We want to sell a refillable pocket petrol lighter, mostly as a gift for smokers who are tired of lighters that need two movements. One press of the thumb should light it, and letting go should put it out. The press has to be short, 5 mm of travel at most, and take no more than 25 N. People will also lean on it, so 60 N on the thumb piece must not damage it, even if something is blocking the action. It should still light after a week unused in a pocket, and the outside has to look bright and stay that way among keys and coins.

Keep it within 50 mm wide, 15 mm thick and 60 mm tall when shut, and 50 g dry. It should hold at least 4 ml of ordinary lighter petrol. It must take the 2.4 x 5 mm flints and 2 mm wick that every tobacconist sells. The owner should be able to refuel it and change the flint with nothing but a coin, say up to 1.6 mm thick.

We're planning on 200,000 a year, and I need the factory cost under 4 dollars. We're a metalware shop, so most of it should be made here. Two things to watch: our presses can't draw long, thin tubes, and the bench hands can put parts together but haven't time to fit each lighter individually.

# The design

**What the brief comes down to**

A 5 mm press must uncover the wick, strike the flint and store enough energy to close again. The load cases are a normal press of up to 25 N, a 60 N shove against the end stop, and the same shove with the action blocked. Petrol must stay out of the flint and thumb mechanisms, and vapour must stay in when the lighter is shut.

**Decisions**

1. **Everything in a row on top.** The wick stands 10 mm to one side of a pivot and the thumb piece 15 mm to the other, pressed straight down. A button through the broad side loses: a 15 mm thickness leaves about 14 mm inside, while the thumb's guide and spring need a bore 33.7 mm deep. Downwards, the tank has that depth.

2. **Racks and pinions turn the press into a swing.** The snuffer must open about 90 degrees; at 45 the mouth of its cup would hang only 1 mm to the side of the wick, in the flame. A one-piece rocker loses, because 5 mm at a 15 mm arm gives only 19 degrees. Links on a short crank would do it, but add two links and four small pin joints to hand assembly. Racks cut into the lever's own arms need only two identical pinions. Their pitch radius is 2.75 mm, so 4.5 mm of travel gives 4.5 / 2.75 = 1.64 rad, or 94 degrees. Play takes about 4.

3. **A long guide stops the lever jamming.** The racks push 15 - 2.75 = 12.25 mm away from the stem. With 16.5 mm of stem in the guide, even a push that far off its axis would lock it only at a friction coefficient above 16.5 / (2 x 12.25) = 0.67, far above greased brass. The guide is turned from bar, since our presses can't draw it. Its 8 mm flange is soldered under the top plate to carry the tilting moment and seal the petrol.

4. **The return spring also keeps the lighter shut.** It gives 6 N at rest and 9 N pressed. Its 24 coils of 0.4 mm wire close up to 9.6 mm, and the pressed stem leaves them 12.7. At the cup that is 6 x 2.75 / 10 = 1.65 N before friction. The cup has a 45-degree cone and the wick holder a ball-shaped seat, so a small tilt still leaves a full ring of contact.

5. **The wheel turns one way only.** It is 8 mm across, of hardened O1 tool steel with 36 chisel teeth. A 0.2 mm spring-steel clutch drives a five-tooth face ratchet, one tooth every 72 degrees. Four teeth would need 90, the whole swing, and would miss strokes. Each full press scrapes about 5 mm of rim over the flint. The wheel runs on the pinions' hubs with 0.12 mm of play, which saves grinding after hardening and so serves the cost.

6. **One bracket makes both posts.** It is a U of 0.9 mm brass, soldered flat to the top plate. Both posts are reamed in line after soldering, so nobody has to align them at the bench. The pivot screw tightens on the pin's end, leaving 0.2 mm beyond the posts, so it cannot pinch the action.

7. **A seamless tank between two rimmed plates.** A wrapped strip would be cheaper to form, but leaves a 36 mm seam to leak and to show through the plating. The drawn shell is 0.4 mm brass and laps 1.4 mm inside each 0.6 mm plate. At 0.7 mm it would weigh about 8 g more and break the 50 g limit.

8. **Fuel and flint from below.** The flint stands in its own tube, sealed from the petrol and 1 mm towards the wick from the pivot. A spring presses it up with about 5 N when new and 3 N when worn. Flint screw, spring and tip come out as one unit. The filler is M7 x 0.75 with a nitrile washer, which lies in a pocket of the bush so that the screw's head stops on metal. Both heads sit inside the base and have 1.8 mm coin slots. Twelve cotton felt strips fill 10.2 ml of the tank.

**Making it at 200,000 a year**

- Pressed from C260 brass: shell, plates, bracket, lever and snuffer. They need even walls and rounded corners.
- Turned from C360 brass: guide, wick holder, cup and bush. The pinions are turned from drawn pinion rod.
- Headed: stem, spring tip, pivot pin and all screws. The screws get rolled threads and a relief under the head.
- Flint tube: cut from drawn tube and tapped.
- Wheel: turned, milled, broached and hardened.
- Clutch: blanked from hardened strip, tongue bent.
- Return and flint springs: coiled from music wire.
- Felt: cut with a steel-rule die.
- Bought: flint, wick and sealing washer.
- Finish: stem, pinions and flint tube get 0.003 mm of nickel as loose pieces, like the screws. The tube is tapped afterwards, and soft solder holds on nickel. Tank, bracket, lever and snuffer are buffed after soldering, then nickel and chrome plated. Stem and flint tube are stopped off.

**Assembly**

1. Solder bracket and wick holder onto the top plate from above, and guide and flint tube from below. The bracket's tube hole is off centre, and the guide's barrel also passes the plate's hole, so the jig must refuse either piece reversed.
2. Solder the bush into the bottom plate, then close the shell. Ream the posts, test for leaks, buff and plate.
3. Solder the stem to the lever. Silver-braze the cup into the snuffer, since it works beside the flame. Buff and plate both.
4. Drop the greased return spring into the guide.
5. Lay wheel and clutch in the snuffer, push in both pinions, and mesh the lever. The hubs hold wheel and clutch in the snuffer.
6. Lower the group between the posts; fit pin and screw.
7. Hold the lever down and thread the wick, then feed the felt through the filler, folding the wick between layers.
8. Fit flint, feed unit, washer and fuel screw. Try the spark and ship dry.

**Check against the brief**

- **Size:** met. 43 of 50 mm wide, 50.5 of 60 mm tall shut, and 13.6 of 15 mm thick over tank and pivot screw.
- **Mass:** met, 44 of 50 g dry.
- **Travel:** met, 4.5 of 5 mm, or about 4.7 with play.
- **25 N press:** to be tested. With a return spring of 11 N pressed I estimate 21 to 25 N greased, with no margin, and about 26 N if it runs dry, which would miss. At 9 N pressed it's 19 to 23 N greased and 26 - 2 = 24 N dry. That is only 1 N inside the limit, so the press must be tried dry too.
- **60 N shove:** to be tested against the end stop; missed if the action is blocked. With the snuffer held, the racks take 60 - 6 = 54 N, so the moment is 54 x 12.25 = 660 N mm. That puts about 15 MPa in the guide's seam; soft solder bears about 20 briefly. With a head 7 mm long, the stem's flat joint would take 23 MPa, and at rest about 2.5 MPa for good, also near what solder stands. The head is therefore 9 mm long, which brings its joint to 23 x 7² / 9² = 14 MPa, and at rest to 2.5 x 7² / 9² = 1.5 MPa. The guide's seam, which holds back the petrol, bears 15 x 6 / 54 = 1.7 MPa at rest. That both joints stand this for years isn't shown and needs a creep test. A jammed wheel could still bend the clutch, which must be worked out to stand 54 x 2.75 = 149 N mm.
- **Light and snuff in one press:** to be tested. After a part press the wheel turns less on the next one, at worst only 90 - 72 = 18 degrees, or 1.3 mm of rim. If that doesn't light the wick, the ratchet needs finer teeth.
- **A week in a pocket:** to be tested. The seal is metal on metal and depends on two jigs. Crushed by overtightening, the fuel washer could leak petrol into the pocket, so the screw's head stops on a ledge 0.25 mm wide once the washer is squeezed from 0.8 to 0.65 mm. Its 15.3 mm³ of rubber then have 18.4 mm³ of room, which leaves 20% for swelling in petrol; whether that is enough must be tried. The ledge leaves the washer a seat only 0.5 mm wide, and less on one side if it lies off centre.
- **4 ml:** to be tested. The felt must take up 39% of its volume. Hand packing will be uneven, and the space beside the bush stays empty.
- **Flint and wick:** met; a 2.6 mm bore for the flint and a 2 mm hole for the wick.
- **Coin:** met, 1.8 mm slots for a 1.6 mm coin.
- **Bright outside:** to be tested, for wear of the chrome and the nickel. As bare brass, the stem, the pinions and the top of the flint tube would dull, so all three are nickel plated. That takes 2 x 0.003 = 0.006 mm of their play, which is 0.05 mm or more. The steel springs have little rust protection; a damp test must settle whether they have to be stainless.
- **Cost:** not costed, so the 4 dollars aren't shown; every piece and the bench time must be priced before release. The shared pinions, one-piece bracket and unground wheel serve it.

Two points remain for the toolroom. The shape of the shell's blank should be found by trial before the blanking die is cut. The flint tube has only 0.75 mm of brass beside its thread.

**Open points**

The model that follows doesn't have this change yet.

- Needed before release: a clutch that stands the shove with the wheel jammed.

design.py (build123d, millimetres) builds the pieces and their assembly, and ends with product, the parts list, where each made piece names the folder of its shop programs. Its other words: bodies: what moves as one, the first standing still; joins: how the copies of a body hold; joints: a tree, each at 0 in the pose drawn; stops: copies that meet at the end of a range; couples: gears, screws, belts and cables; followers: pushed along until they touch; springs: their two ends; order: each copy with the way it comes from, and how far; show: about six seconds of the product at work; pushed: stays until it is moved on; in_place: wound, tied or threaded where it sits; limbs: a latch, tab or flap that bends as part of its piece; yearly: how many are made in a year; spec: the ratings, loads, sizes and flows of such a product.

FILE: design.py
"""Pocket petrol lighter: one press on the lever lifts the snuffer and strikes the flint."""
from math import acos, cos, degrees, pi, radians, sin, sqrt, tan

from build123d import *


# Tank
WIDTH, TANK_H, RIM_H, PLATE_R = 43, 37.5, 2.1, 0.85
DEPTH, END_R = 13.5, 4.5  # oval plan of the plates
PLATE_T, SHELL_T = 0.6, 0.4
SOLDER = 0.05  # gap of a soldered seam
SHELL_IN, SHELL_Z = PLATE_T + SOLDER, 0.7  # the seamless shell seats in the corners of both plates
SHELL_H = TANK_H - 2 * SHELL_Z
WELL_D, WELL_H = 6.2, 1.4  # well for the flint screw's head
EDGE, TRIM = 0.2, 0.15  # broken edges; room beside an edge that is trimmed after drawing
LEAD_L, LEAD_R = 0.5, 0.25  # lead-in on stem, pivot pin and spring pilots

# Stations along the tank; posts, snuffer and lever are drawn about the pivot
PIVOT_X, PIVOT_H, TO_WICK, TO_STEM = -4.2, 6.8, 10, 15
PIVOT_Z, WICK_X, STEM_X = TANK_H + PIVOT_H, PIVOT_X - TO_WICK, PIVOT_X + TO_STEM
FLINT_X = PIVOT_X - 1  # ahead of the pivot, so that the sparks rise to the wick
FILLER_X = 5.5

# Pinions and racks
MODULE, TEETH, SHIFT, PRESSURE, BACKLASH, RACK_GAPS = 0.5, 11, 0.3, 20, 0.05, 4
PITCH, PITCH_R = pi * MODULE, MODULE * TEETH / 2
RACK_X = PITCH_R + SHIFT * MODULE
PINION_Y, PINION_T, KEY_PLAY = 2.55, 1.9, 0.05
JOURNAL_D, JOURNAL_L = 3.68, 2.5  # the pinions' hubs meet inside the spark wheel, and carry it and the clutch
STROKE = 4.5
SWING = degrees(STROKE / PITCH_R)  # backlash and the keys' play take about 4 degrees, which leaves 90

# Snuffer
NOSE_R, ROOF_Z, SKIRT_Z, SNUFFER_EDGE, HOOD_R, HOOD_BLEND = 3.2, 5.1, -0.6, 1, 6.2, 4
SNUFFER_T, CHEEK_R, HOOD_END = 0.5, 4.5, 45  # sheet, cheek and the angle of the roof's rear edge

# Thumb lever
LEVER_END, LEVER_LOW, LEVER_TOP, LEVER_R, LEVER_EDGE = 21.3, -1.1, 3.8, 2.6, 0.35
HUMP_X, HUMP_Z, HUMP_R = 3.9, 5.8, 4.8
PAD_X, PAD_TOP, PAD_IN = 6.7, 4.9, 0.7
LEVER_T, ARM_PLAY, LIP_W = 0.7, 0.2, 4.4
WEB_X = HUMP_X + sqrt(HUMP_R**2 - (LEVER_TOP - HUMP_Z + HUMP_R) ** 2)  # the humps are cut free of the roof, which begins at their foot
LEVER_Y = NOSE_R + ARM_PLAY

# Post bracket
POST_TOP, DOME_R, SHOULDER_X, SHOULDER_Z, SHOULDER_R = 5.8, 4.8, 4.45, 4, 0.7
WAIST_X, WAIST_Z, FOOT_X, FOOT_H = 4.7, -1.9, 5.8, 1.9
PANEL_X, PANEL_FLARE, COIN, COIN_DRAFT = 3.5, 2.6, 0.3, 40
POST_T, POST_BEND, SIDE_PLAY = 0.9, 0.75, 0.05  # both posts rise from one base
POST_Y = PINION_Y + PINION_T + SIDE_PLAY

# Pivot
HEAD_D, HEAD_H, HEAD_RIM, SLOT_W, SLOT_DEPTH, SLOT_LEAN = 3.6, 1.2, 0.3, 0.5, 0.7, 12
BORE_D, PIN_D = 2.8, 2.74
PIN_L = 2 * (POST_Y + POST_T) + 0.2  # the screw bottoms on the pin and leaves the posts free
PIVOT_M, PIVOT_PITCH, PIVOT_SCREW_L, PIN_TAP_L, PIN_DRILL_L = 1.6, 0.35, 3, 3.7, 4.8  # M1.6

# Wick holder and snuffer cup; heights above the top plate
BASE_D, BASE_H, NECK_D, NECK_H, LIP_D, SEAT_H = 6.3, 0.7, 3.7, 2.4, 4.9, 4.1
HOLDER_H, SPIGOT_D, SPIGOT_L, WICK_D, WICK_OUT = 4.9, 3.9, 1.7, 2, 1.6
BALL_R = 3.1  # the holder's seat is part of a ball, on which the cup's cone seals at any tilt
BALL_Z = SEAT_H + LIP_D / 2 - BALL_R * sqrt(2)
CUP_TOP_D, CUP_LOW_D = 6.1, 5.4
CUP_D, CUP_BORE, CUP_DEEP = 2 * (NOSE_R - SNUFFER_T - SOLDER), 4, 5
CUP_H, CUP_LIP_H = PIVOT_H + ROOF_Z - SNUFFER_T - SEAT_H, PIVOT_H + SKIRT_Z - TRIM - SEAT_H

# Filler
FUEL_M, FUEL_PITCH, FUEL_SCREW_L, FUEL_HEAD_D, FUEL_HEAD_H = 7, 0.75, 4.2, 9, 1.8  # M7 x 0.75
DRIVE_W, DRIVE_FLOOR = 1.8, 0.5  # the slots of both bottom screws take a coin
BUSH_D, BUSH_SPIGOT_D, BUSH_H, RECESS_D, RECESS_H = 10.7, 10.2, 6.3, 9.3, 2.7
WASHER_BORE, WASHER_D, WASHER_T, WASHER_SQUEEZED = 6.3, 8, 0.8, 0.65  # captive in the screw's relief; drawn at its free thickness, into the head
POCKET_D = 8.5  # the washer's pocket, with room for squeezed and swollen rubber; the screw's head stops on the ledge round it
FUEL_SCREW_Z = RECESS_H - WASHER_SQUEEZED

# Plunger
GUIDE_D, GUIDE_H, STEM_D = 4.5, 4.2, 3.3
GUIDE_L, BARREL_D, GUIDE_FLOOR = 34.5, 4.2, 0.8  # the closed barrel hangs in the tank
FLANGE_D, FLANGE_T, SLEEVE_L = 8, 1, GUIDE_H + PLATE_T  # the flange is soldered under the top plate, and takes the racks' tilting moment
GUIDE_BORE, GUIDE_DRILL, GUIDE_REAM_L = 3.4, 3.3, 22
COLLAR_D, STEM_IN = 4.4, 16.5  # stop collar, and the stem's length in the guide at rest
TABLE_L, TABLE_W, TABLE_R, TABLE_T = 9, 4.7, 2, 1.2  # the stem's head, soldered under the pad
COLLAR_Z = TANK_H + GUIDE_H + STROKE
COLLAR_H = PIVOT_Z + PAD_TOP - LEVER_T - COLLAR_Z
GUIDE_Z = TANK_H + GUIDE_H - GUIDE_L
RETURN_D, RETURN_WIRE, RETURN_Z = 3, 0.4, GUIDE_Z + GUIDE_FLOOR  # 22 working coils and 2 end coils, 26.3 long when free
RETURN_L = GUIDE_L - GUIDE_FLOOR - STEM_IN

# Spark wheel and clutch
WHEEL_D, WHEEL_BORE, FILE_TEETH, FILE_DEPTH, HUB_D, HUB_PLAY = 8, 3.8, 36, 0.3, 4.8, 0.075
RATCHET_D, RATCHET_Y, RATCHET_H, RATCHET_TEETH, RAMP = 7.3, 1.4, 0.45, 5, 13
LAND = 1  # the flat at the foot of each ratchet tooth is as wide as its cutter
RAMP_END = LAND + RATCHET_H / tan(radians(RAMP))
FREE_RUN = SWING % (360 / RATCHET_TEETH)  # before the tongue meets a tooth
CLUTCH_T, CLUTCH_R, ARM_X, ARM_W = 0.2, 2.4, 7.4, 1.2
EAR_BLEND, TONGUE_BLEND, SLIT_R = 2, 0.3, 0.5  # round roots of ear and tongue, and the round end of the slit beside the tongue
CLUTCH_Y = PINION_Y - CLUTCH_T
WHEEL_BACK, HUB_Y = PINION_Y - HUB_PLAY, CLUTCH_Y - HUB_PLAY
TONGUE_L, TONGUE_W, TONGUE_Z, TONGUE_BEND, TONGUE_R, TONGUE_LIFT = 5.8, 1, 2.7, 7, 1, 4

# Flint feed
FLINT_D, FLINT_L, FLINT_CH = 2.4, 5, 0.1  # standard lighter flint 2.4 x 5
FLINT_Z = PIVOT_Z - WHEEL_D / 2 - FLINT_L
TUBE_D, TUBE_BORE, TUBE_TAP_L, TUBE_DRILL_L, TUBE_GAP = 5, 2.6, 6, 7.5, 0.4
TUBE_L = PIVOT_Z - WHEEL_D / 2 - TUBE_GAP - WELL_H
TIP_D, TIP_L, PILOT_D, PILOT_L = 2.3, 1.5, 1.7, 1.6  # the spring's end coils grip the pilots of screw and tip
FLINT_M, FLINT_PITCH, FLINT_SCREW_L, FLINT_HEAD_D, FLINT_HEAD_H = 3.5, 0.6, 5, 5.5, 1.25  # M3.5
FEED_D, FEED_WIRE, FEED_Z = 2.3, 0.35, WELL_H + FLINT_SCREW_L
FEED_L = FLINT_Z - TIP_L - FEED_Z

# Wick and wadding
FELT_T, LAYERS, FELT_Z = 5, 6, BUSH_H  # each layer is two strips, narrow enough to pass the filler
FOLD_X, FOLD_R, FOLDS = 6, 2.5, 3

# Openings in the plates
TOP_HOLES = [(x, d + 2 * SOLDER) for x, d in ((WICK_X, SPIGOT_D), (FLINT_X, TUBE_D), (STEM_X, GUIDE_D))]
BOTTOM_HOLES = [(FLINT_X, WELL_H, TUBE_D + 2 * SOLDER), (FILLER_X, 0, BUSH_SPIGOT_D + 2 * SOLDER)]

UP = (Align.CENTER, Align.CENTER, Align.MIN)
DOWN = (Align.CENTER, Align.CENTER, Align.MAX)


def polar(r, angle):
    return r * cos(radians(angle)), r * sin(radians(angle))


def relief_d(d, pitch):
    return d - 1.3 * pitch


def oval(inset=0):
    """The tank's plan: two crowned sides and two round ends."""
    a, b = WIDTH / 2 - END_R, DEPTH / 2
    crown = (a**2 + (b - END_R) * (b + END_R)) / (2 * (b - END_R))
    k = (crown - inset) / (crown - END_R)
    x, y = a * k, (crown - b) * (k - 1)
    with BuildSketch() as plan:
        with BuildLine():
            for s in (1, -1):
                ThreePointArc((-x, s * y), (0, s * (b - inset)), (x, s * y))
                ThreePointArc((s * x, y), (s * (WIDTH / 2 - inset), 0), (s * x, -y))
        make_face()
    return plan.sketch


def make_tank_shell():
    with BuildPart() as shell:
        with BuildSketch():
            add(oval(SHELL_IN))
            add(oval(SHELL_IN + SHELL_T), mode=Mode.SUBTRACT)
        extrude(amount=SHELL_H)
    return shell.part


def plate_form(inset, height=RIM_H, well=False):
    """A plate's outside (inset 0) or inside (inset PLATE_T), with its rim upward."""
    with BuildPart() as form:
        with BuildSketch(Plane.XY.offset(inset)):
            add(oval(inset))
        extrude(amount=height - inset)
        fillet(form.edges().group_by(Axis.Z)[0], PLATE_R - inset)
        if well:
            floor = WELL_D / 2 + inset * tan(pi / 8)
            with Locations((FLINT_X, 0, inset)):
                Cone(floor + WELL_H, floor, WELL_H, align=UP, mode=Mode.SUBTRACT)
            for end, blend in ((-1, PLATE_T + inset), (0, 2 * PLATE_T - inset)):
                fillet(form.faces().filter_by(GeomType.CONE)[0].edges().sort_by(Axis.Z)[end], blend)
    return form.part


def make_top_plate():
    with BuildPart() as plate:
        add(plate_form(0))
        add(plate_form(PLATE_T), mode=Mode.SUBTRACT)
        for x, d in TOP_HOLES:
            with Locations((x, 0)):
                Hole(d / 2)
    return plate.part


def make_bottom_plate():
    with BuildPart() as plate:
        add(plate_form(0, well=True))
        add(plate_form(PLATE_T, well=True), mode=Mode.SUBTRACT)
        for x, z, d in BOTTOM_HOLES:
            with Locations((x, 0, z)):
                Hole(d / 2)
    return plate.part


def post_outline():
    """One post from the side: a domed top between two shoulders, a waist and a flared foot."""
    dome = (PANEL_X, POST_TOP - DOME_R + sqrt(DOME_R**2 - PANEL_X**2))
    with BuildSketch() as outline:
        with BuildLine():
            RadiusArc((0, POST_TOP), dome, DOME_R)
            Line(dome, (SHOULDER_X, SHOULDER_Z))
            side = Line((SHOULDER_X, SHOULDER_Z), (WAIST_X, WAIST_Z))
            flare = TangentArc(side @ 1, (FOOT_X, FOOT_H - PIVOT_H), tangent=side % 1)
            Polyline(flare @ 1, (FOOT_X, -PIVOT_H), (0, -PIVOT_H))
            mirror(about=Plane.YZ)
        make_face()
        fillet(outline.vertices().filter_by_position(Axis.Y, 0, SHOULDER_Z + 0.1), SHOULDER_R)
    return outline.sketch


def post_borders():
    """What is coined down on both sides of a post's raised panel."""
    with BuildSketch() as borders:
        with Locations([(s * (PANEL_X + PANEL_FLARE + 0.1), FOOT_H - PIVOT_H - EDGE) for s in (1, -1)]):
            RectangleRounded(2 * PANEL_FLARE + 0.2, 2 * PIVOT_H, PANEL_FLARE, align=(Align.CENTER, Align.MIN))
    return borders.sketch


def bracket_form(inset):
    """The U before trimming: its outside (inset 0) or inside (inset POST_T)."""
    with BuildPart() as form:
        with Locations((0, 0, inset - PIVOT_H)):
            Box(2 * FOOT_X + 1, 2 * (POST_Y + POST_T - inset), PIVOT_H + POST_TOP + 0.5 - inset, align=UP)
        fillet(form.edges().filter_by(Axis.X).group_by(Axis.Z)[0], POST_BEND + POST_T - inset)
    return form.part


def make_post_bracket():
    with BuildPart() as bracket:
        add(bracket_form(0))
        add(bracket_form(POST_T), mode=Mode.SUBTRACT)
        for side in (Plane.XZ, Plane.XZ.rotated((0, 0, 180))):
            with BuildSketch(side.offset(POST_Y + POST_T)):
                add(post_borders())
            extrude(amount=-COIN, taper=COIN_DRAFT, mode=Mode.SUBTRACT)
        with BuildSketch(Plane.XZ):
            add(post_outline())
            Circle(BORE_D / 2, mode=Mode.SUBTRACT)
        extrude(amount=DEPTH, both=True, mode=Mode.INTERSECT)
        with Locations((FLINT_X - PIVOT_X, 0)):
            Hole(TUBE_D / 2 + SOLDER)
    return bracket.part


def pinion_outline(grow=0):
    """Involute teeth, one of them on +x; grow gives the opening that fits them."""
    alpha, step = radians(PRESSURE), 360 / TEETH
    base, root, tip = PITCH_R * cos(alpha), RACK_X - 1.25 * MODULE + grow, RACK_X + MODULE + grow
    thick = PITCH / 2 + 2 * SHIFT * MODULE * tan(alpha) - BACKLASH + 2 * grow / cos(alpha)

    def half(r):
        roll = acos(base / r)
        return degrees(thick / (2 * PITCH_R) + tan(alpha) - alpha - tan(roll) + roll)

    with BuildSketch() as outline:
        with BuildLine():
            for at in (k * step for k in range(TEETH)):
                for s in (-1, 1):
                    Line(polar(root, at + s * half(base)), polar(base, at + s * half(base)))
                    ThreePointArc(*[polar(r, at + s * half(r)) for r in (base, (base + tip) / 2, tip)])
                Line(polar(tip, at - half(tip)), polar(tip, at + half(tip)))
                Line(polar(root, at + half(base)), polar(root, at + step - half(base)))
        make_face()
    return outline.sketch


def make_pinion():
    with BuildPart() as pinion:
        extrude(pinion_outline(), PINION_T, dir=(0, 0, 1))
        Cylinder(JOURNAL_D / 2, JOURNAL_L, align=DOWN)
        chamfer(pinion.edges().sort_by(Axis.Z)[0], EDGE)
        Hole(BORE_D / 2)
    return pinion.part


def snuffer_form(inset):
    """The drawn shell before trimming: its outside (inset 0) or inside (inset SNUFFER_T)."""
    roof, hood, half, low = ROOF_Z - inset, HOOD_R - inset, NOSE_R - inset, -HOOD_R - 1
    with BuildPart() as form:
        with BuildSketch(Plane.XZ) as side:
            Circle(hood)
            Polygon((-TO_WICK, low), (hood, low), (hood, 0), (0, 0), (0, roof), (-TO_WICK, roof), align=None)
            fillet(side.vertices().group_by(Axis.Y)[-1].sort_by(Axis.X)[-1], HOOD_BLEND + inset)
        extrude(amount=half, both=True)
        with Locations((-TO_WICK, 0, low)):
            Cylinder(half, roof - low, align=UP)
        upper = form.edges().filter_by_position(Axis.Z, 0, HOOD_R + 1)
        fillet([e for e in upper if abs(e.center().Y) > half - 0.01 or e.center().X < -TO_WICK], SNUFFER_EDGE - inset)
    return form.part


def make_snuffer():
    front = -TO_WICK - NOSE_R - 1
    with BuildPart() as snuffer:
        add(snuffer_form(0))
        add(snuffer_form(SNUFFER_T), mode=Mode.SUBTRACT)
        with BuildSketch(Plane.XZ):
            Circle(CHEEK_R)
            Polygon((front, SKIRT_Z), (0, SKIRT_Z), (0, 0), polar(2 * HOOD_R, HOOD_END), (front, HOOD_R + 1), align=None)
            add(pinion_outline(KEY_PLAY), mode=Mode.SUBTRACT)  # keys the pinions
        extrude(amount=2 * NOSE_R, both=True, mode=Mode.INTERSECT)
    return snuffer.part


def lever_form(inset, front=WEB_X, low=LEVER_LOW):
    """The channel with its raised pad: its outside (inset 0) or inside (inset LEVER_T)."""
    with BuildPart() as form:
        for step, top in ((inset, LEVER_TOP), (inset + PAD_IN, PAD_TOP)):
            with BuildSketch(Plane.XY.offset(low)) as plan:
                with Locations((front, 0)):
                    Rectangle(LEVER_END - step - front, 2 * (LEVER_Y + LEVER_T - step), align=(Align.MIN, Align.CENTER))
                fillet(plan.vertices().group_by(Axis.X)[-1], LEVER_R - step)
            extrude(amount=top - inset - low)
            fillet(form.edges().group_by(Axis.Z)[-1].sort_by(Axis.X)[1:], LEVER_EDGE)
    return form.part


def arm_outline(front, low):
    """Each wall runs on ahead of the roof and rises in a hump, which lengthens its rack."""
    with BuildSketch() as arm:
        with Locations((HUMP_X, HUMP_Z - HUMP_R)):
            Circle(HUMP_R)
        with Locations((front, low)):
            Rectangle(WEB_X - front, LEVER_TOP - low, align=Align.MIN)
            Rectangle(WEB_X - front, LEVER_END, align=Align.MIN, mode=Mode.INTERSECT)
    return arm.sketch


def lever_front(front=RACK_X - MODULE, low=LEVER_LOW):
    """Both arms, and the pad's lip between their humps."""
    with BuildPart() as ends:
        with BuildSketch(Plane.XZ.offset(LEVER_Y)):
            add(arm_outline(front, low))
        extrude(amount=LEVER_T)
        mirror(about=Plane.XZ)
        with Locations((PAD_X, 0, PAD_TOP)):
            Box(WEB_X - PAD_X, LIP_W, LEVER_T, align=(Align.MIN, Align.CENTER, Align.MAX))
    return ends.part


def rack_gaps():
    """The gaps between a rack's teeth, joined by a strip ahead of their tips."""
    tip, root, flank = RACK_X - MODULE, RACK_X + 1.25 * MODULE, tan(radians(PRESSURE))
    mouth, floor = PITCH / 4 + MODULE * flank, PITCH / 4 - 1.25 * MODULE * flank
    with BuildSketch() as gaps:
        with Locations((tip, -PITCH - mouth)):
            Rectangle(MODULE, HUMP_Z + PITCH + mouth, align=(Align.MAX, Align.MIN))
        with Locations([(0, k * PITCH) for k in range(-1, RACK_GAPS)]):  # the gap below the pivot gives the lowest tooth its flank
            Polygon((tip, -mouth), (root, -floor), (root, floor), (tip, mouth), align=None)
    return gaps.sketch


def make_thumb_lever():
    with BuildPart() as lever:
        add(lever_form(0))
        add(lever_form(LEVER_T), mode=Mode.SUBTRACT)
        add(lever_front())
        with BuildSketch(Plane.XZ):
            add(rack_gaps())
        extrude(amount=DEPTH, both=True, mode=Mode.SUBTRACT)
    return lever.part


def holder_arcs():
    """The seat and the waist, from the top down."""
    top = (sqrt(BALL_R**2 - (HOLDER_H - BALL_Z) ** 2), HOLDER_H)
    rim = (LIP_D / 2, BALL_Z + sqrt(BALL_R**2 - (LIP_D / 2) ** 2))
    return (Edge.make_three_point_arc(top, Vector(0, BALL_Z) + polar(BALL_R, 45), rim),
            Edge.make_three_point_arc((LIP_D / 2, SEAT_H - EDGE), (NECK_D / 2, NECK_H), (BASE_D / 2, BASE_H)))


def make_wick_holder():
    seat, waist = holder_arcs()
    with BuildPart() as holder:
        with BuildSketch(Plane.XZ):
            with BuildLine():
                add([seat, waist])
                Line(seat @ 1, waist @ 0)
                Polyline(seat @ 0, (0, HOLDER_H), (0, 0), (BASE_D / 2, 0), waist @ 1)
            make_face()
        revolve(axis=Axis.Z)
        Cylinder(SPIGOT_D / 2, SPIGOT_L, align=DOWN)
        Hole(WICK_D / 2)
    return holder.part


def make_snuffer_cup():
    with BuildPart() as cup:
        Cone(CUP_LOW_D / 2, CUP_TOP_D / 2, CUP_LIP_H, align=UP)
        Cylinder(CUP_D / 2, CUP_H, align=UP)
        chamfer(cup.edges().sort_by(Axis.Z)[-1], SNUFFER_EDGE - SNUFFER_T)
        Cylinder(CUP_BORE / 2, CUP_DEEP, align=UP, mode=Mode.SUBTRACT)
        Cone(LIP_D / 2, 0, LIP_D / 2, align=UP, mode=Mode.SUBTRACT)  # seats on the wick holder's ball
    return cup.part


def make_plunger_guide():
    with BuildPart() as guide:
        Cylinder(BARREL_D / 2, GUIDE_L, align=UP)
        with Locations((0, 0, GUIDE_L)):
            Cylinder(GUIDE_D / 2, SLEEVE_L, align=DOWN)
        with Locations((0, 0, GUIDE_L - SLEEVE_L)):
            Cylinder(FLANGE_D / 2, FLANGE_T, align=DOWN)
        chamfer(guide.edges().sort_by(Axis.Z)[-1], EDGE)
        with Locations((0, 0, GUIDE_L)):
            CounterBoreHole(GUIDE_DRILL / 2, GUIDE_BORE / 2, GUIDE_REAM_L, GUIDE_L - GUIDE_FLOOR)
    return guide.part


def make_plunger_stem():
    with BuildPart() as stem:
        Cylinder(STEM_D / 2, STROKE + STEM_IN, align=DOWN)
        Cylinder(COLLAR_D / 2, COLLAR_H, align=UP)
        chamfer(stem.edges().sort_by(Axis.Z)[0], LEAD_L, LEAD_R)
        with BuildSketch(Plane.XY.offset(COLLAR_H)):
            RectangleRounded(TABLE_L, TABLE_W, TABLE_R)
        extrude(amount=-TABLE_T)
    return stem.part


def coil(outer, wire, length):
    with BuildPart() as spring:
        Cylinder(outer / 2, length, align=UP)
        Hole(outer / 2 - wire)
    return spring.part


def make_return_spring():
    return coil(RETURN_D, RETURN_WIRE, RETURN_L)


def make_flint_spring():
    return coil(FEED_D, FEED_WIRE, FEED_L)


def file_teeth():
    """Chisel teeth with a radial face and a relieved back; they cut when they turn clockwise."""
    with BuildSketch() as teeth:
        Polygon(*[polar(r, k * 360 / FILE_TEETH) for k in range(FILE_TEETH) for r in (WHEEL_D / 2 - FILE_DEPTH, WHEEL_D / 2)], align=None)
    return teeth.sketch

def ratchet_gap():
    """One gap of the face ratchet: the tooth's driven face on +x, then a land and a ramp."""
    with BuildPart() as gap:
        with BuildSketch(Plane.XY.offset(-RATCHET_Y)) as plan:
            Rectangle(WHEEL_D / 2, RAMP_END, align=Align.MIN)
            Circle(HUB_D / 2, mode=Mode.SUBTRACT)
            fillet(plan.vertices().group_by(Axis.Y)[0].sort_by(Axis.X)[0], LAND / 2)
        extrude(amount=RATCHET_H, dir=(0, 0, -1))
        split(bisect_by=Plane((0, LAND, -RATCHET_Y)).rotated((-RAMP, 0, 0)), keep=Keep.BOTTOM)
    return gap.part


def make_spark_wheel():
    with BuildPart() as wheel:
        with BuildSketch(Plane.XY.offset(-RATCHET_Y)):
            add(file_teeth())
        extrude(amount=RATCHET_Y + WHEEL_BACK, dir=(0, 0, 1))
        Cylinder(RATCHET_D / 2, RATCHET_Y + RATCHET_H, align=DOWN)
        with PolarLocations(0, RATCHET_TEETH, start_angle=90 - FREE_RUN):
            add(ratchet_gap(), mode=Mode.SUBTRACT)
        Cylinder(HUB_D / 2, HUB_Y, align=DOWN)
        Hole(WHEEL_BORE / 2)
    return wheel.part

def clutch_outline():
    """Ring, the ear that the roof's edge drives, and the arm that carries the tongue and bears under the snuffer's roof."""
    roof, root, edge = ROOF_Z - SNUFFER_T - TRIM, ARM_W - ARM_X, TONGUE_Z + TONGUE_W
    with BuildSketch() as outline:
        Circle(CLUTCH_R)
        with Locations(Rot(Z=HOOD_END) * Pos(0, -TRIM)):
            Rectangle(HOOD_R - 0.1, ARM_W, align=(Align.MIN, Align.MAX))
        fillet(outline.vertices().filter_by_position(Axis.X, 0, CLUTCH_R), EAR_BLEND)
        Polygon((0, 0), (0, CLUTCH_R), (-TONGUE_L, TONGUE_Z - 2 * SLIT_R), (-TONGUE_L, edge), (root, edge), (root, roof), (-ARM_X, roof), (-ARM_X, 0), align=None)
        fillet(outline.vertices().sort_by_distance((root, edge))[0], TONGUE_BLEND)
        with Locations((-TONGUE_L, TONGUE_Z - SLIT_R)):
            Circle(SLIT_R, mode=Mode.SUBTRACT)
    return outline.sketch


def make_clutch_spring():
    with BuildPart() as clutch:
        extrude(clutch_outline(), CLUTCH_T, dir=(0, 0, 1))
        with BuildSketch(Plane.XZ.offset(-TONGUE_Z)):  # the tongue that drives the ratchet
            with BuildLine():
                root = Line((ARM_W - ARM_X, 0), (-TONGUE_L, 0))
                bend = JernArc(root @ 1, (1, 0), TONGUE_R + CLUTCH_T, TONGUE_BEND)
                PolarLine(bend @ 1, TONGUE_L - bend.length, TONGUE_BEND)
                offset(amount=CLUTCH_T, side=Side.LEFT)
            make_face()
        extrude(amount=-TONGUE_W)
        Hole(WHEEL_BORE / 2)
    return clutch.part


def dome_arc():
    return Edge.make_tangent_arc((0, HEAD_H), (1, 0), (HEAD_D / 2, HEAD_RIM))


def slotted_dome():
    with BuildPart() as head:
        with BuildSketch(Plane.XZ):
            with BuildLine():
                add(dome_arc())
                Polyline((0, HEAD_H), (0, 0), (HEAD_D / 2, 0), (HEAD_D / 2, HEAD_RIM))
            make_face()
        revolve(axis=Axis.Z)
        with Locations((0, 0, HEAD_H - SLOT_DEPTH)):
            Box(2 * HEAD_D, SLOT_W, HEAD_H, align=UP, mode=Mode.SUBTRACT)
    return head.part


def slotted_disc(d, height):
    with BuildPart() as head:
        Cylinder(d / 2, height, align=UP)
        fillet(head.edges().sort_by(Axis.Z)[-1], EDGE)
        with Locations((0, 0, DRIVE_FLOOR)):
            Box(2 * d, DRIVE_W, height, align=UP, mode=Mode.SUBTRACT)
    return head.part


def screw(head, d, pitch, length):
    """A relief under the head lets it seat."""
    with BuildPart() as piece:
        add(head)
        Cylinder(relief_d(d, pitch) / 2, pitch, align=DOWN)
        with Locations((0, 0, -pitch)):
            Cylinder(d / 2, length - pitch, align=DOWN)
    return piece.part


def make_pivot_screw():
    return screw(slotted_dome(), PIVOT_M, PIVOT_PITCH, PIVOT_SCREW_L)


def pilot():
    with BuildPart() as peg:
        Cylinder(PILOT_D / 2, PILOT_L, align=DOWN)
        chamfer(peg.edges().sort_by(Axis.Z)[0], LEAD_L, LEAD_R)
    return peg.part


def make_flint_screw():
    with BuildPart() as piece:
        add(screw(slotted_disc(FLINT_HEAD_D, FLINT_HEAD_H), FLINT_M, FLINT_PITCH, FLINT_SCREW_L))
        with Locations((0, 0, -FLINT_SCREW_L)):
            add(pilot())
    return piece.part


def make_fuel_screw():
    return screw(slotted_disc(FUEL_HEAD_D, FUEL_HEAD_H), FUEL_M, FUEL_PITCH, FUEL_SCREW_L)


def make_pivot_pin():
    core = (PIVOT_M - PIVOT_PITCH) / 2
    with BuildPart() as pin:
        Cylinder(PIN_D / 2, PIN_L, align=DOWN)
        chamfer(pin.edges().sort_by(Axis.Z)[0], LEAD_L, LEAD_R)
        add(slotted_dome())
        with Locations(Pos(0, 0, -PIN_L) * Rot(180, 0, 0)):
            CounterBoreHole(core, PIVOT_M / 2, PIN_TAP_L, PIN_DRILL_L)
        with Locations((0, 0, PIN_DRILL_L - PIN_L)):
            Cone(core, 0, core * tan(radians(31)), align=UP, mode=Mode.SUBTRACT)
    return pin.part


def make_flint_tube():
    with BuildPart() as tube:
        Cylinder(TUBE_D / 2, TUBE_L, align=UP)
        Hole(TUBE_BORE / 2)
        with Locations(Rot(180, 0, 0)):
            CounterBoreHole((FLINT_M - FLINT_PITCH) / 2, FLINT_M / 2, TUBE_TAP_L, TUBE_DRILL_L)
    return tube.part


def make_flint():
    with BuildPart() as flint:
        Cylinder(FLINT_D / 2, FLINT_L, align=UP)
        chamfer(flint.edges().filter_by(GeomType.CIRCLE), FLINT_CH)
    return flint.part


def make_spring_tip():
    with BuildPart() as tip:
        Cylinder(TIP_D / 2, TIP_L, align=UP)
        add(pilot())
    return tip.part


def make_filler_bush():
    with BuildPart() as bush:
        Cylinder(BUSH_SPIGOT_D / 2, PLATE_T, align=UP)
        with Locations((0, 0, PLATE_T)):
            Cylinder(BUSH_D / 2, BUSH_H - PLATE_T, align=UP)
        with Locations(Rot(180, 0, 0)):
            CounterBoreHole(FUEL_M / 2, POCKET_D / 2, RECESS_H)
        Cylinder(RECESS_D / 2, FUEL_SCREW_Z, align=UP, mode=Mode.SUBTRACT)
    return bush.part


def make_sealing_washer():
    with BuildPart() as washer:
        Cylinder(WASHER_D / 2, WASHER_T, align=UP)
        Hole(WASHER_BORE / 2)
    return washer.part


def make_wick():
    """Down through the holder, then in folds that lie between the layers of wadding and pass behind the flint tube."""
    top, y = (WICK_X, 0, TANK_H + HOLDER_H + WICK_OUT), (TUBE_D + WICK_D) / 2 + EDGE
    fold = [(WICK_X, 0), (FLINT_X - TUBE_D / 2, y), (FLINT_X + TUBE_D / 2, y), (FOLD_X, 0)]
    folds = [(*at, FELT_Z + (LAYERS - 1 - 2 * k) * FELT_T) for k in range(FOLDS) for at in fold[::(-1) ** k]]
    with BuildPart() as wick:
        with BuildLine():
            FilletPolyline(top, *folds, radius=FOLD_R)
        with BuildSketch(Plane(top)):
            Circle(WICK_D / 2)
        sweep()
    return wick.part


def wadding_outline():
    """A strip that lies along one side of the tank, notched for wick, flint tube and guide."""
    with BuildSketch() as strip:
        add(oval(SHELL_IN + SHELL_T))
        split(bisect_by=Plane.XZ)
        for x, d in ((WICK_X, WICK_D), (FLINT_X, TUBE_D), (STEM_X, BARREL_D)):
            with Locations((x, 0)):
                Circle(d / 2, mode=Mode.SUBTRACT)
    return strip.sketch


def make_wadding():
    with BuildPart() as wadding:
        extrude(wadding_outline(), FELT_T, dir=(0, 0, 1))
    return wadding.part


if __name__ == "__main__":
    pivot, near, far, flip = Pos(PIVOT_X, 0, PIVOT_Z), Rot(90, 0, 0), Rot(90, 180, 0), Rot(180, 0, 0)
    pinion, wadding = make_pinion(), make_wadding()
    assembly = Compound(children=[
        Pos(0, 0, SHELL_Z) * make_tank_shell(),  # Tank shell-1
        Pos(0, 0, TANK_H) * flip * make_top_plate(),  # Top plate-1
        Pos(0, 0, 0) * make_bottom_plate(),  # Bottom plate-1
        pivot * make_post_bracket(),  # Post bracket-1
        Pos(WICK_X, 0, TANK_H) * make_wick_holder(),  # Wick holder-1
        Pos(STEM_X, 0, GUIDE_Z) * make_plunger_guide(),  # Plunger guide-1
        Pos(FLINT_X, 0, WELL_H) * make_flint_tube(),  # Flint tube-1
        Pos(FILLER_X, 0, 0) * make_filler_bush(),  # Filler bush-1
        pivot * make_thumb_lever(),  # Thumb lever-1
        Pos(STEM_X, 0, COLLAR_Z) * make_plunger_stem(),  # Plunger stem-1
        Pos(STEM_X, 0, RETURN_Z) * make_return_spring(),  # Return spring-1
        pivot * make_snuffer(),  # Snuffer-1
        Pos(WICK_X, 0, TANK_H + SEAT_H) * make_snuffer_cup(),  # Snuffer cup-1
        pivot * Pos(0, -PINION_Y, 0) * near * pinion,  # Pinion-1
        pivot * Pos(0, PINION_Y, 0) * near * flip * pinion,  # Pinion-2
        pivot * near * make_spark_wheel(),  # Spark wheel-1
        pivot * Pos(0, CLUTCH_Y + CLUTCH_T, 0) * near * make_clutch_spring(),  # Clutch spring-1
        pivot * Pos(0, -POST_Y - POST_T, 0) * near * Rot(Z=90 - SLOT_LEAN) * make_pivot_pin(),  # Pivot pin-1
        pivot * Pos(0, PIN_L - POST_Y - POST_T, 0) * far * make_pivot_screw(),  # Pivot screw-1
        Pos(FLINT_X, 0, FLINT_Z) * make_flint(),  # Flint-1
        Pos(FLINT_X, 0, FLINT_Z - TIP_L) * make_spring_tip(),  # Spring tip-1
        Pos(FLINT_X, 0, FEED_Z) * make_flint_spring(),  # Flint spring-1
        Pos(FLINT_X, 0, WELL_H) * flip * make_flint_screw(),  # Flint screw-1
        Pos(FILLER_X, 0, FUEL_SCREW_Z) * flip * make_fuel_screw(),  # Fuel screw-1
        Pos(FILLER_X, 0, RECESS_H - WASHER_T) * make_sealing_washer(),  # Sealing washer-1
        Pos(0, 0, 0) * make_wick(),  # Wick-1
        *[Pos(0, 0, FELT_Z + k * FELT_T) * side * wadding for k in range(LAYERS) for side in (Pos(), Pos(0, 0, FELT_T) * flip)],  # Wadding
    ])


def made(name, material, finish, **more):
    return {name: {"folder": name.lower().replace(" ", "_"), "material": material, "finish": finish, **more}}


def thread(male, d, pitch, start, end):
    return [{"male": male, "d": d, "pitch": pitch, "from": [0, 0, start], "to": [0, 0, end]}]


def unscrews(x, pitch, length):
    return {"type": "screw", "on": "tank", "at": [x, 0, 0], "axis": [0, 0, -1], "pitch": pitch, "range": [0, 360 * length / pitch], "comes_out": True, "lifted": True}


ON_PIVOT = {"type": "hinge", "on": "tank", "at": [PIVOT_X, 0, PIVOT_Z], "axis": [0, 1, 0]}
product = {
    "name": "Pocket petrol lighter",
    "yearly": 200000,
    "pieces": {
        **made("Tank shell", "brass C260", "chrome"),
        **made("Top plate", "brass C260", "chrome"),
        **made("Bottom plate", "brass C260", "chrome"),
        **made("Post bracket", "brass C260", "chrome"),
        **made("Wick holder", "brass C360", "chrome"),
        **made("Plunger guide", "brass C360", "chrome"),
        **made("Flint tube", "brass C260", "nickel", threads=thread(False, FLINT_M, FLINT_PITCH, 0, TUBE_TAP_L)),
        **made("Filler bush", "brass C360", "chrome", threads=thread(False, FUEL_M, FUEL_PITCH, RECESS_H, BUSH_H)),
        **made("Thumb lever", "brass C260", "chrome"),
        **made("Plunger stem", "brass C260", "nickel"),
        **made("Return spring", "spring steel", "steel"),  # both coil springs are music wire
        **made("Snuffer", "brass C260", "chrome"),
        **made("Snuffer cup", "brass C360", "chrome"),
        **made("Pinion", "brass C360", "nickel"),
        **made("Spark wheel", "tool steel O1", "blackened steel"),
        **made("Clutch spring", "spring steel", "steel", flexible=True),
        **made("Pivot pin", "cold-heading steel C10C", "nickel", threads=thread(False, PIVOT_M, PIVOT_PITCH, -PIN_L, PIN_TAP_L - PIN_L)),
        **made("Pivot screw", "cold-heading steel C10C", "nickel", threads=thread(True, PIVOT_M, PIVOT_PITCH, -PIVOT_PITCH, -PIVOT_SCREW_L)),
        **made("Spring tip", "brass C260", "brass"),
        **made("Flint spring", "spring steel", "steel"),
        **made("Flint screw", "brass C260", "nickel", threads=thread(True, FLINT_M, FLINT_PITCH, -FLINT_PITCH, -FLINT_SCREW_L)),
        **made("Fuel screw", "brass C260", "nickel", threads=thread(True, FUEL_M, FUEL_PITCH, -FUEL_PITCH, -FUEL_SCREW_L)),
        **made("Wadding", "felt", "white felt"),  # soft cotton felt
        "Flint": {"bought": "lighter flint 2.4 x 5", "material": "ferrocerium", "finish": "dark grey", "grams": 0.152},
        "Sealing washer": {"bought": "flat nitrile washer 6.3 x 8 x 0.8", "material": "rubber NBR", "finish": "black rubber", "grams": 0.02},
        "Wick": {"bought": "braided cotton lighter wick 2 x 115", "material": "cotton cord", "finish": "white fabric", "grams": 0.3},  # trimmed to about 95
    },
    "bodies": {
        "tank": ["Tank shell-1"],
        "lever": ["Thumb lever-1", "Plunger stem-1"],
        "snuffer": ["Snuffer-1", "Snuffer cup-1", "Pinion-1", "Pinion-2", "Clutch spring-1"],  # pinions and clutch are keyed, with about 3 degrees of play
        "wheel": ["Spark wheel-1"],
        "filler": ["Fuel screw-1", "Sealing washer-1"],
        "feed": ["Flint screw-1", "Flint spring-1", "Spring tip-1"],
    },
    "joins": [  # tin-silver soft solder, which leaves the brass hard; jigs set the flint tube's height and the stem's distance from the racks
        *[[piece, "Top plate-1", "solder"] for piece in ("Tank shell-1", "Post bracket-1", "Wick holder-1", "Plunger guide-1", "Flint tube-1")],
        *[[piece, "Bottom plate-1", "solder"] for piece in ("Tank shell-1", "Flint tube-1", "Filler bush-1")],
        ["Flint tube-1", "Post bracket-1", "solder"],
        ["Plunger stem-1", "Thumb lever-1", "solder"],
        ["Snuffer cup-1", "Snuffer-1", "solder"],  # silver braze by torch, since it is next to the flame; a jig holds it at its distance from the pinions' openings
        *[[piece, "Flint spring-1", "press"] for piece in ("Flint screw-1", "Spring tip-1")],
    ],
    "joints": [
        {"name": "press", "type": "slide", "on": "tank", "moves": "lever", "at": [STEM_X, 0, TANK_H], "axis": [0, 0, -1], "range": [0, STROKE]},
        {"name": "lift", "moves": "snuffer", "range": [0, SWING], **ON_PIVOT},
        {"name": "spark", "moves": "wheel", **ON_PIVOT},
        {"name": "refuel", "moves": "filler", **unscrews(FILLER_X, FUEL_PITCH, FUEL_SCREW_L)},
        {"name": "reflint", "moves": "feed", **unscrews(FLINT_X, FLINT_PITCH, FLINT_SCREW_L)},
    ],
    "stops": [
        {"joint": "press", "at": STROKE, "between": ["Plunger stem-1", "Plunger guide-1"]},
        {"joint": "lift", "at": 0, "between": ["Snuffer cup-1", "Wick holder-1"]},
    ],
    "couples": [{"follows": "lift", "drive": "press", "ratio": SWING / STROKE, "between": ["Pinion-1", "Thumb lever-1"]}],
    "limbs": [{"name": "tongue", "of": "Clutch spring-1", "box": [[-TONGUE_L, TONGUE_Z - 0.1, -0.1], [0.2, TONGUE_Z + TONGUE_W + 0.1, 1.2]],
               "at": [PIVOT_X - TONGUE_L, CLUTCH_Y + CLUTCH_T / 2, PIVOT_Z + TONGUE_Z + TONGUE_W / 2], "axis": [0, 0, 1], "range": [0, TONGUE_LIFT]}],
    "followers": [{"joint": "spark", "between": ["Spark wheel-1", "tongue"], "pushed": True}],
    "springs": [
        {"copy": "Return spring-1", "from": ["tank", [STEM_X, 0, RETURN_Z]], "to": ["lever", [STEM_X, 0, RETURN_Z + RETURN_L]]},
        {"copy": "Flint spring-1", "from": ["feed", [FLINT_X, 0, FEED_Z]], "to": ["feed", [FLINT_X, 0, FEED_Z + FEED_L]]},  # presses tip and flint on the wheel
    ],
    "order": [  # tank, plunger and snuffer are each soldered and then plated before any other piece goes in
        {"put": ["Top plate-1"]},
        {"put": ["Post bracket-1", "Wick holder-1"], "from": [0, 0, 1], "travel": 10},
        {"put": ["Plunger guide-1"], "from": [0, 0, -1], "travel": 10},
        {"put": ["Flint tube-1"], "from": [0, 0, -1], "travel": 10},
        {"put": ["Tank shell-1"], "from": [0, 0, -1], "travel": 40},
        {"group": "base", "steps": [{"put": ["Bottom plate-1"]}, {"put": ["Filler bush-1"], "from": [0, 0, 1], "travel": 10}]},
        {"put": ["@base"], "from": [0, 0, -1], "travel": 12},
        {"put": ["Return spring-1"], "from": [0, 0, 1], "travel": 45},  # packed with grease, which also wets the stem
        {"group": "plunger", "steps": [{"put": ["Thumb lever-1"]}, {"put": ["Plunger stem-1"], "from": [0, 0, -1], "travel": 8}]},
        {"group": "striker", "steps": [{"put": ["Spark wheel-1"]}, {"put": ["Clutch spring-1"], "from": [0, 1, 0], "travel": 5}]},
        {"group": "action", "steps": [  # the pinions' hubs pin wheel and clutch in the snuffer; teeth, hubs and bores are greased, the wheel's rim stays dry
            {"put": ["Snuffer-1"]},
            {"put": ["Snuffer cup-1"], "from": [0, 0, -1], "travel": 12},
            {"put": ["@striker"], "from": [0, 0, -1], "travel": 12},
            {"put": ["Pinion-1"], "from": [0, -1, 0], "travel": 6},
            {"put": ["Pinion-2"], "from": [0, 1, 0], "travel": 6},
            {"put": ["@plunger"], "from": [1, 0, 0], "travel": 10}]},
        {"put": ["@action"], "from": [0, 0, 1], "travel": 30},
        {"put": ["Pivot pin-1"], "from": [0, -1, 0], "travel": 14},
        {"put": ["Pivot screw-1"], "from": [0, 1, 0], "travel": 6},
        {"put": ["Wick-1"], "in_place": "threaded"},  # with the lever held down
        *[{"put": [f"Wadding-{k}"], "in_place": "threaded"} for k in range(2 * LAYERS, 0, -1)],  # each strip is fed through the filler and tamped home with a rod
        {"put": ["Flint-1"], "from": [0, 0, -1], "travel": 45},
        {"group": "feed", "steps": [
            {"put": ["Flint screw-1"]},
            {"put": ["Flint spring-1"], "from": [0, 0, 1], "travel": 5},
            {"put": ["Spring tip-1"], "from": [0, 0, 1], "travel": 5}]},
        {"put": ["@feed"], "from": [0, 0, -1], "travel": 40},
        {"group": "filler", "steps": [{"put": ["Fuel screw-1"]}, {"put": ["Sealing washer-1"], "from": [0, 0, 1], "travel": 7}]},
        {"put": ["@filler"], "from": [0, 0, -1], "travel": 12},
    ],
    "show": [
        {"move": {"press": STROKE}, "seconds": 2},
        {"light": True, "seconds": 1.5},
        {"move": {"press": 0.8 * STROKE, "tongue": TONGUE_LIFT}, "seconds": 0.5},
        {"light": False, "move": {"press": 0}, "seconds": 1.5},
        {"move": {"tongue": 0}, "seconds": 0.3},
    ],
    "spec": {
        "size": [WIDTH, DEPTH, PIVOT_Z + HOOD_R],
        "grams": 44,
        "work": [{"drive": "press", "by": "finger", "out": "lift", "travel": SWING, "newtons": 20}],  # the flint's drag on the wheel, N mm
        "loads": [{"joint": "press", "newtons": 60}],  # a thumb's full force
        "hot": {"Wick-1": 160},  # the wet wick; the flame above it, about 900 C, is no piece
        "flows": [{"of": "petrol", "bar": 0, "in": [FILLER_X + BUSH_D, 0, WELL_H], "out": [WICK_X, 0, TANK_H + HOLDER_H + WICK_OUT + 1]}],  # soaks from the tank through wadding and wick
    },
}
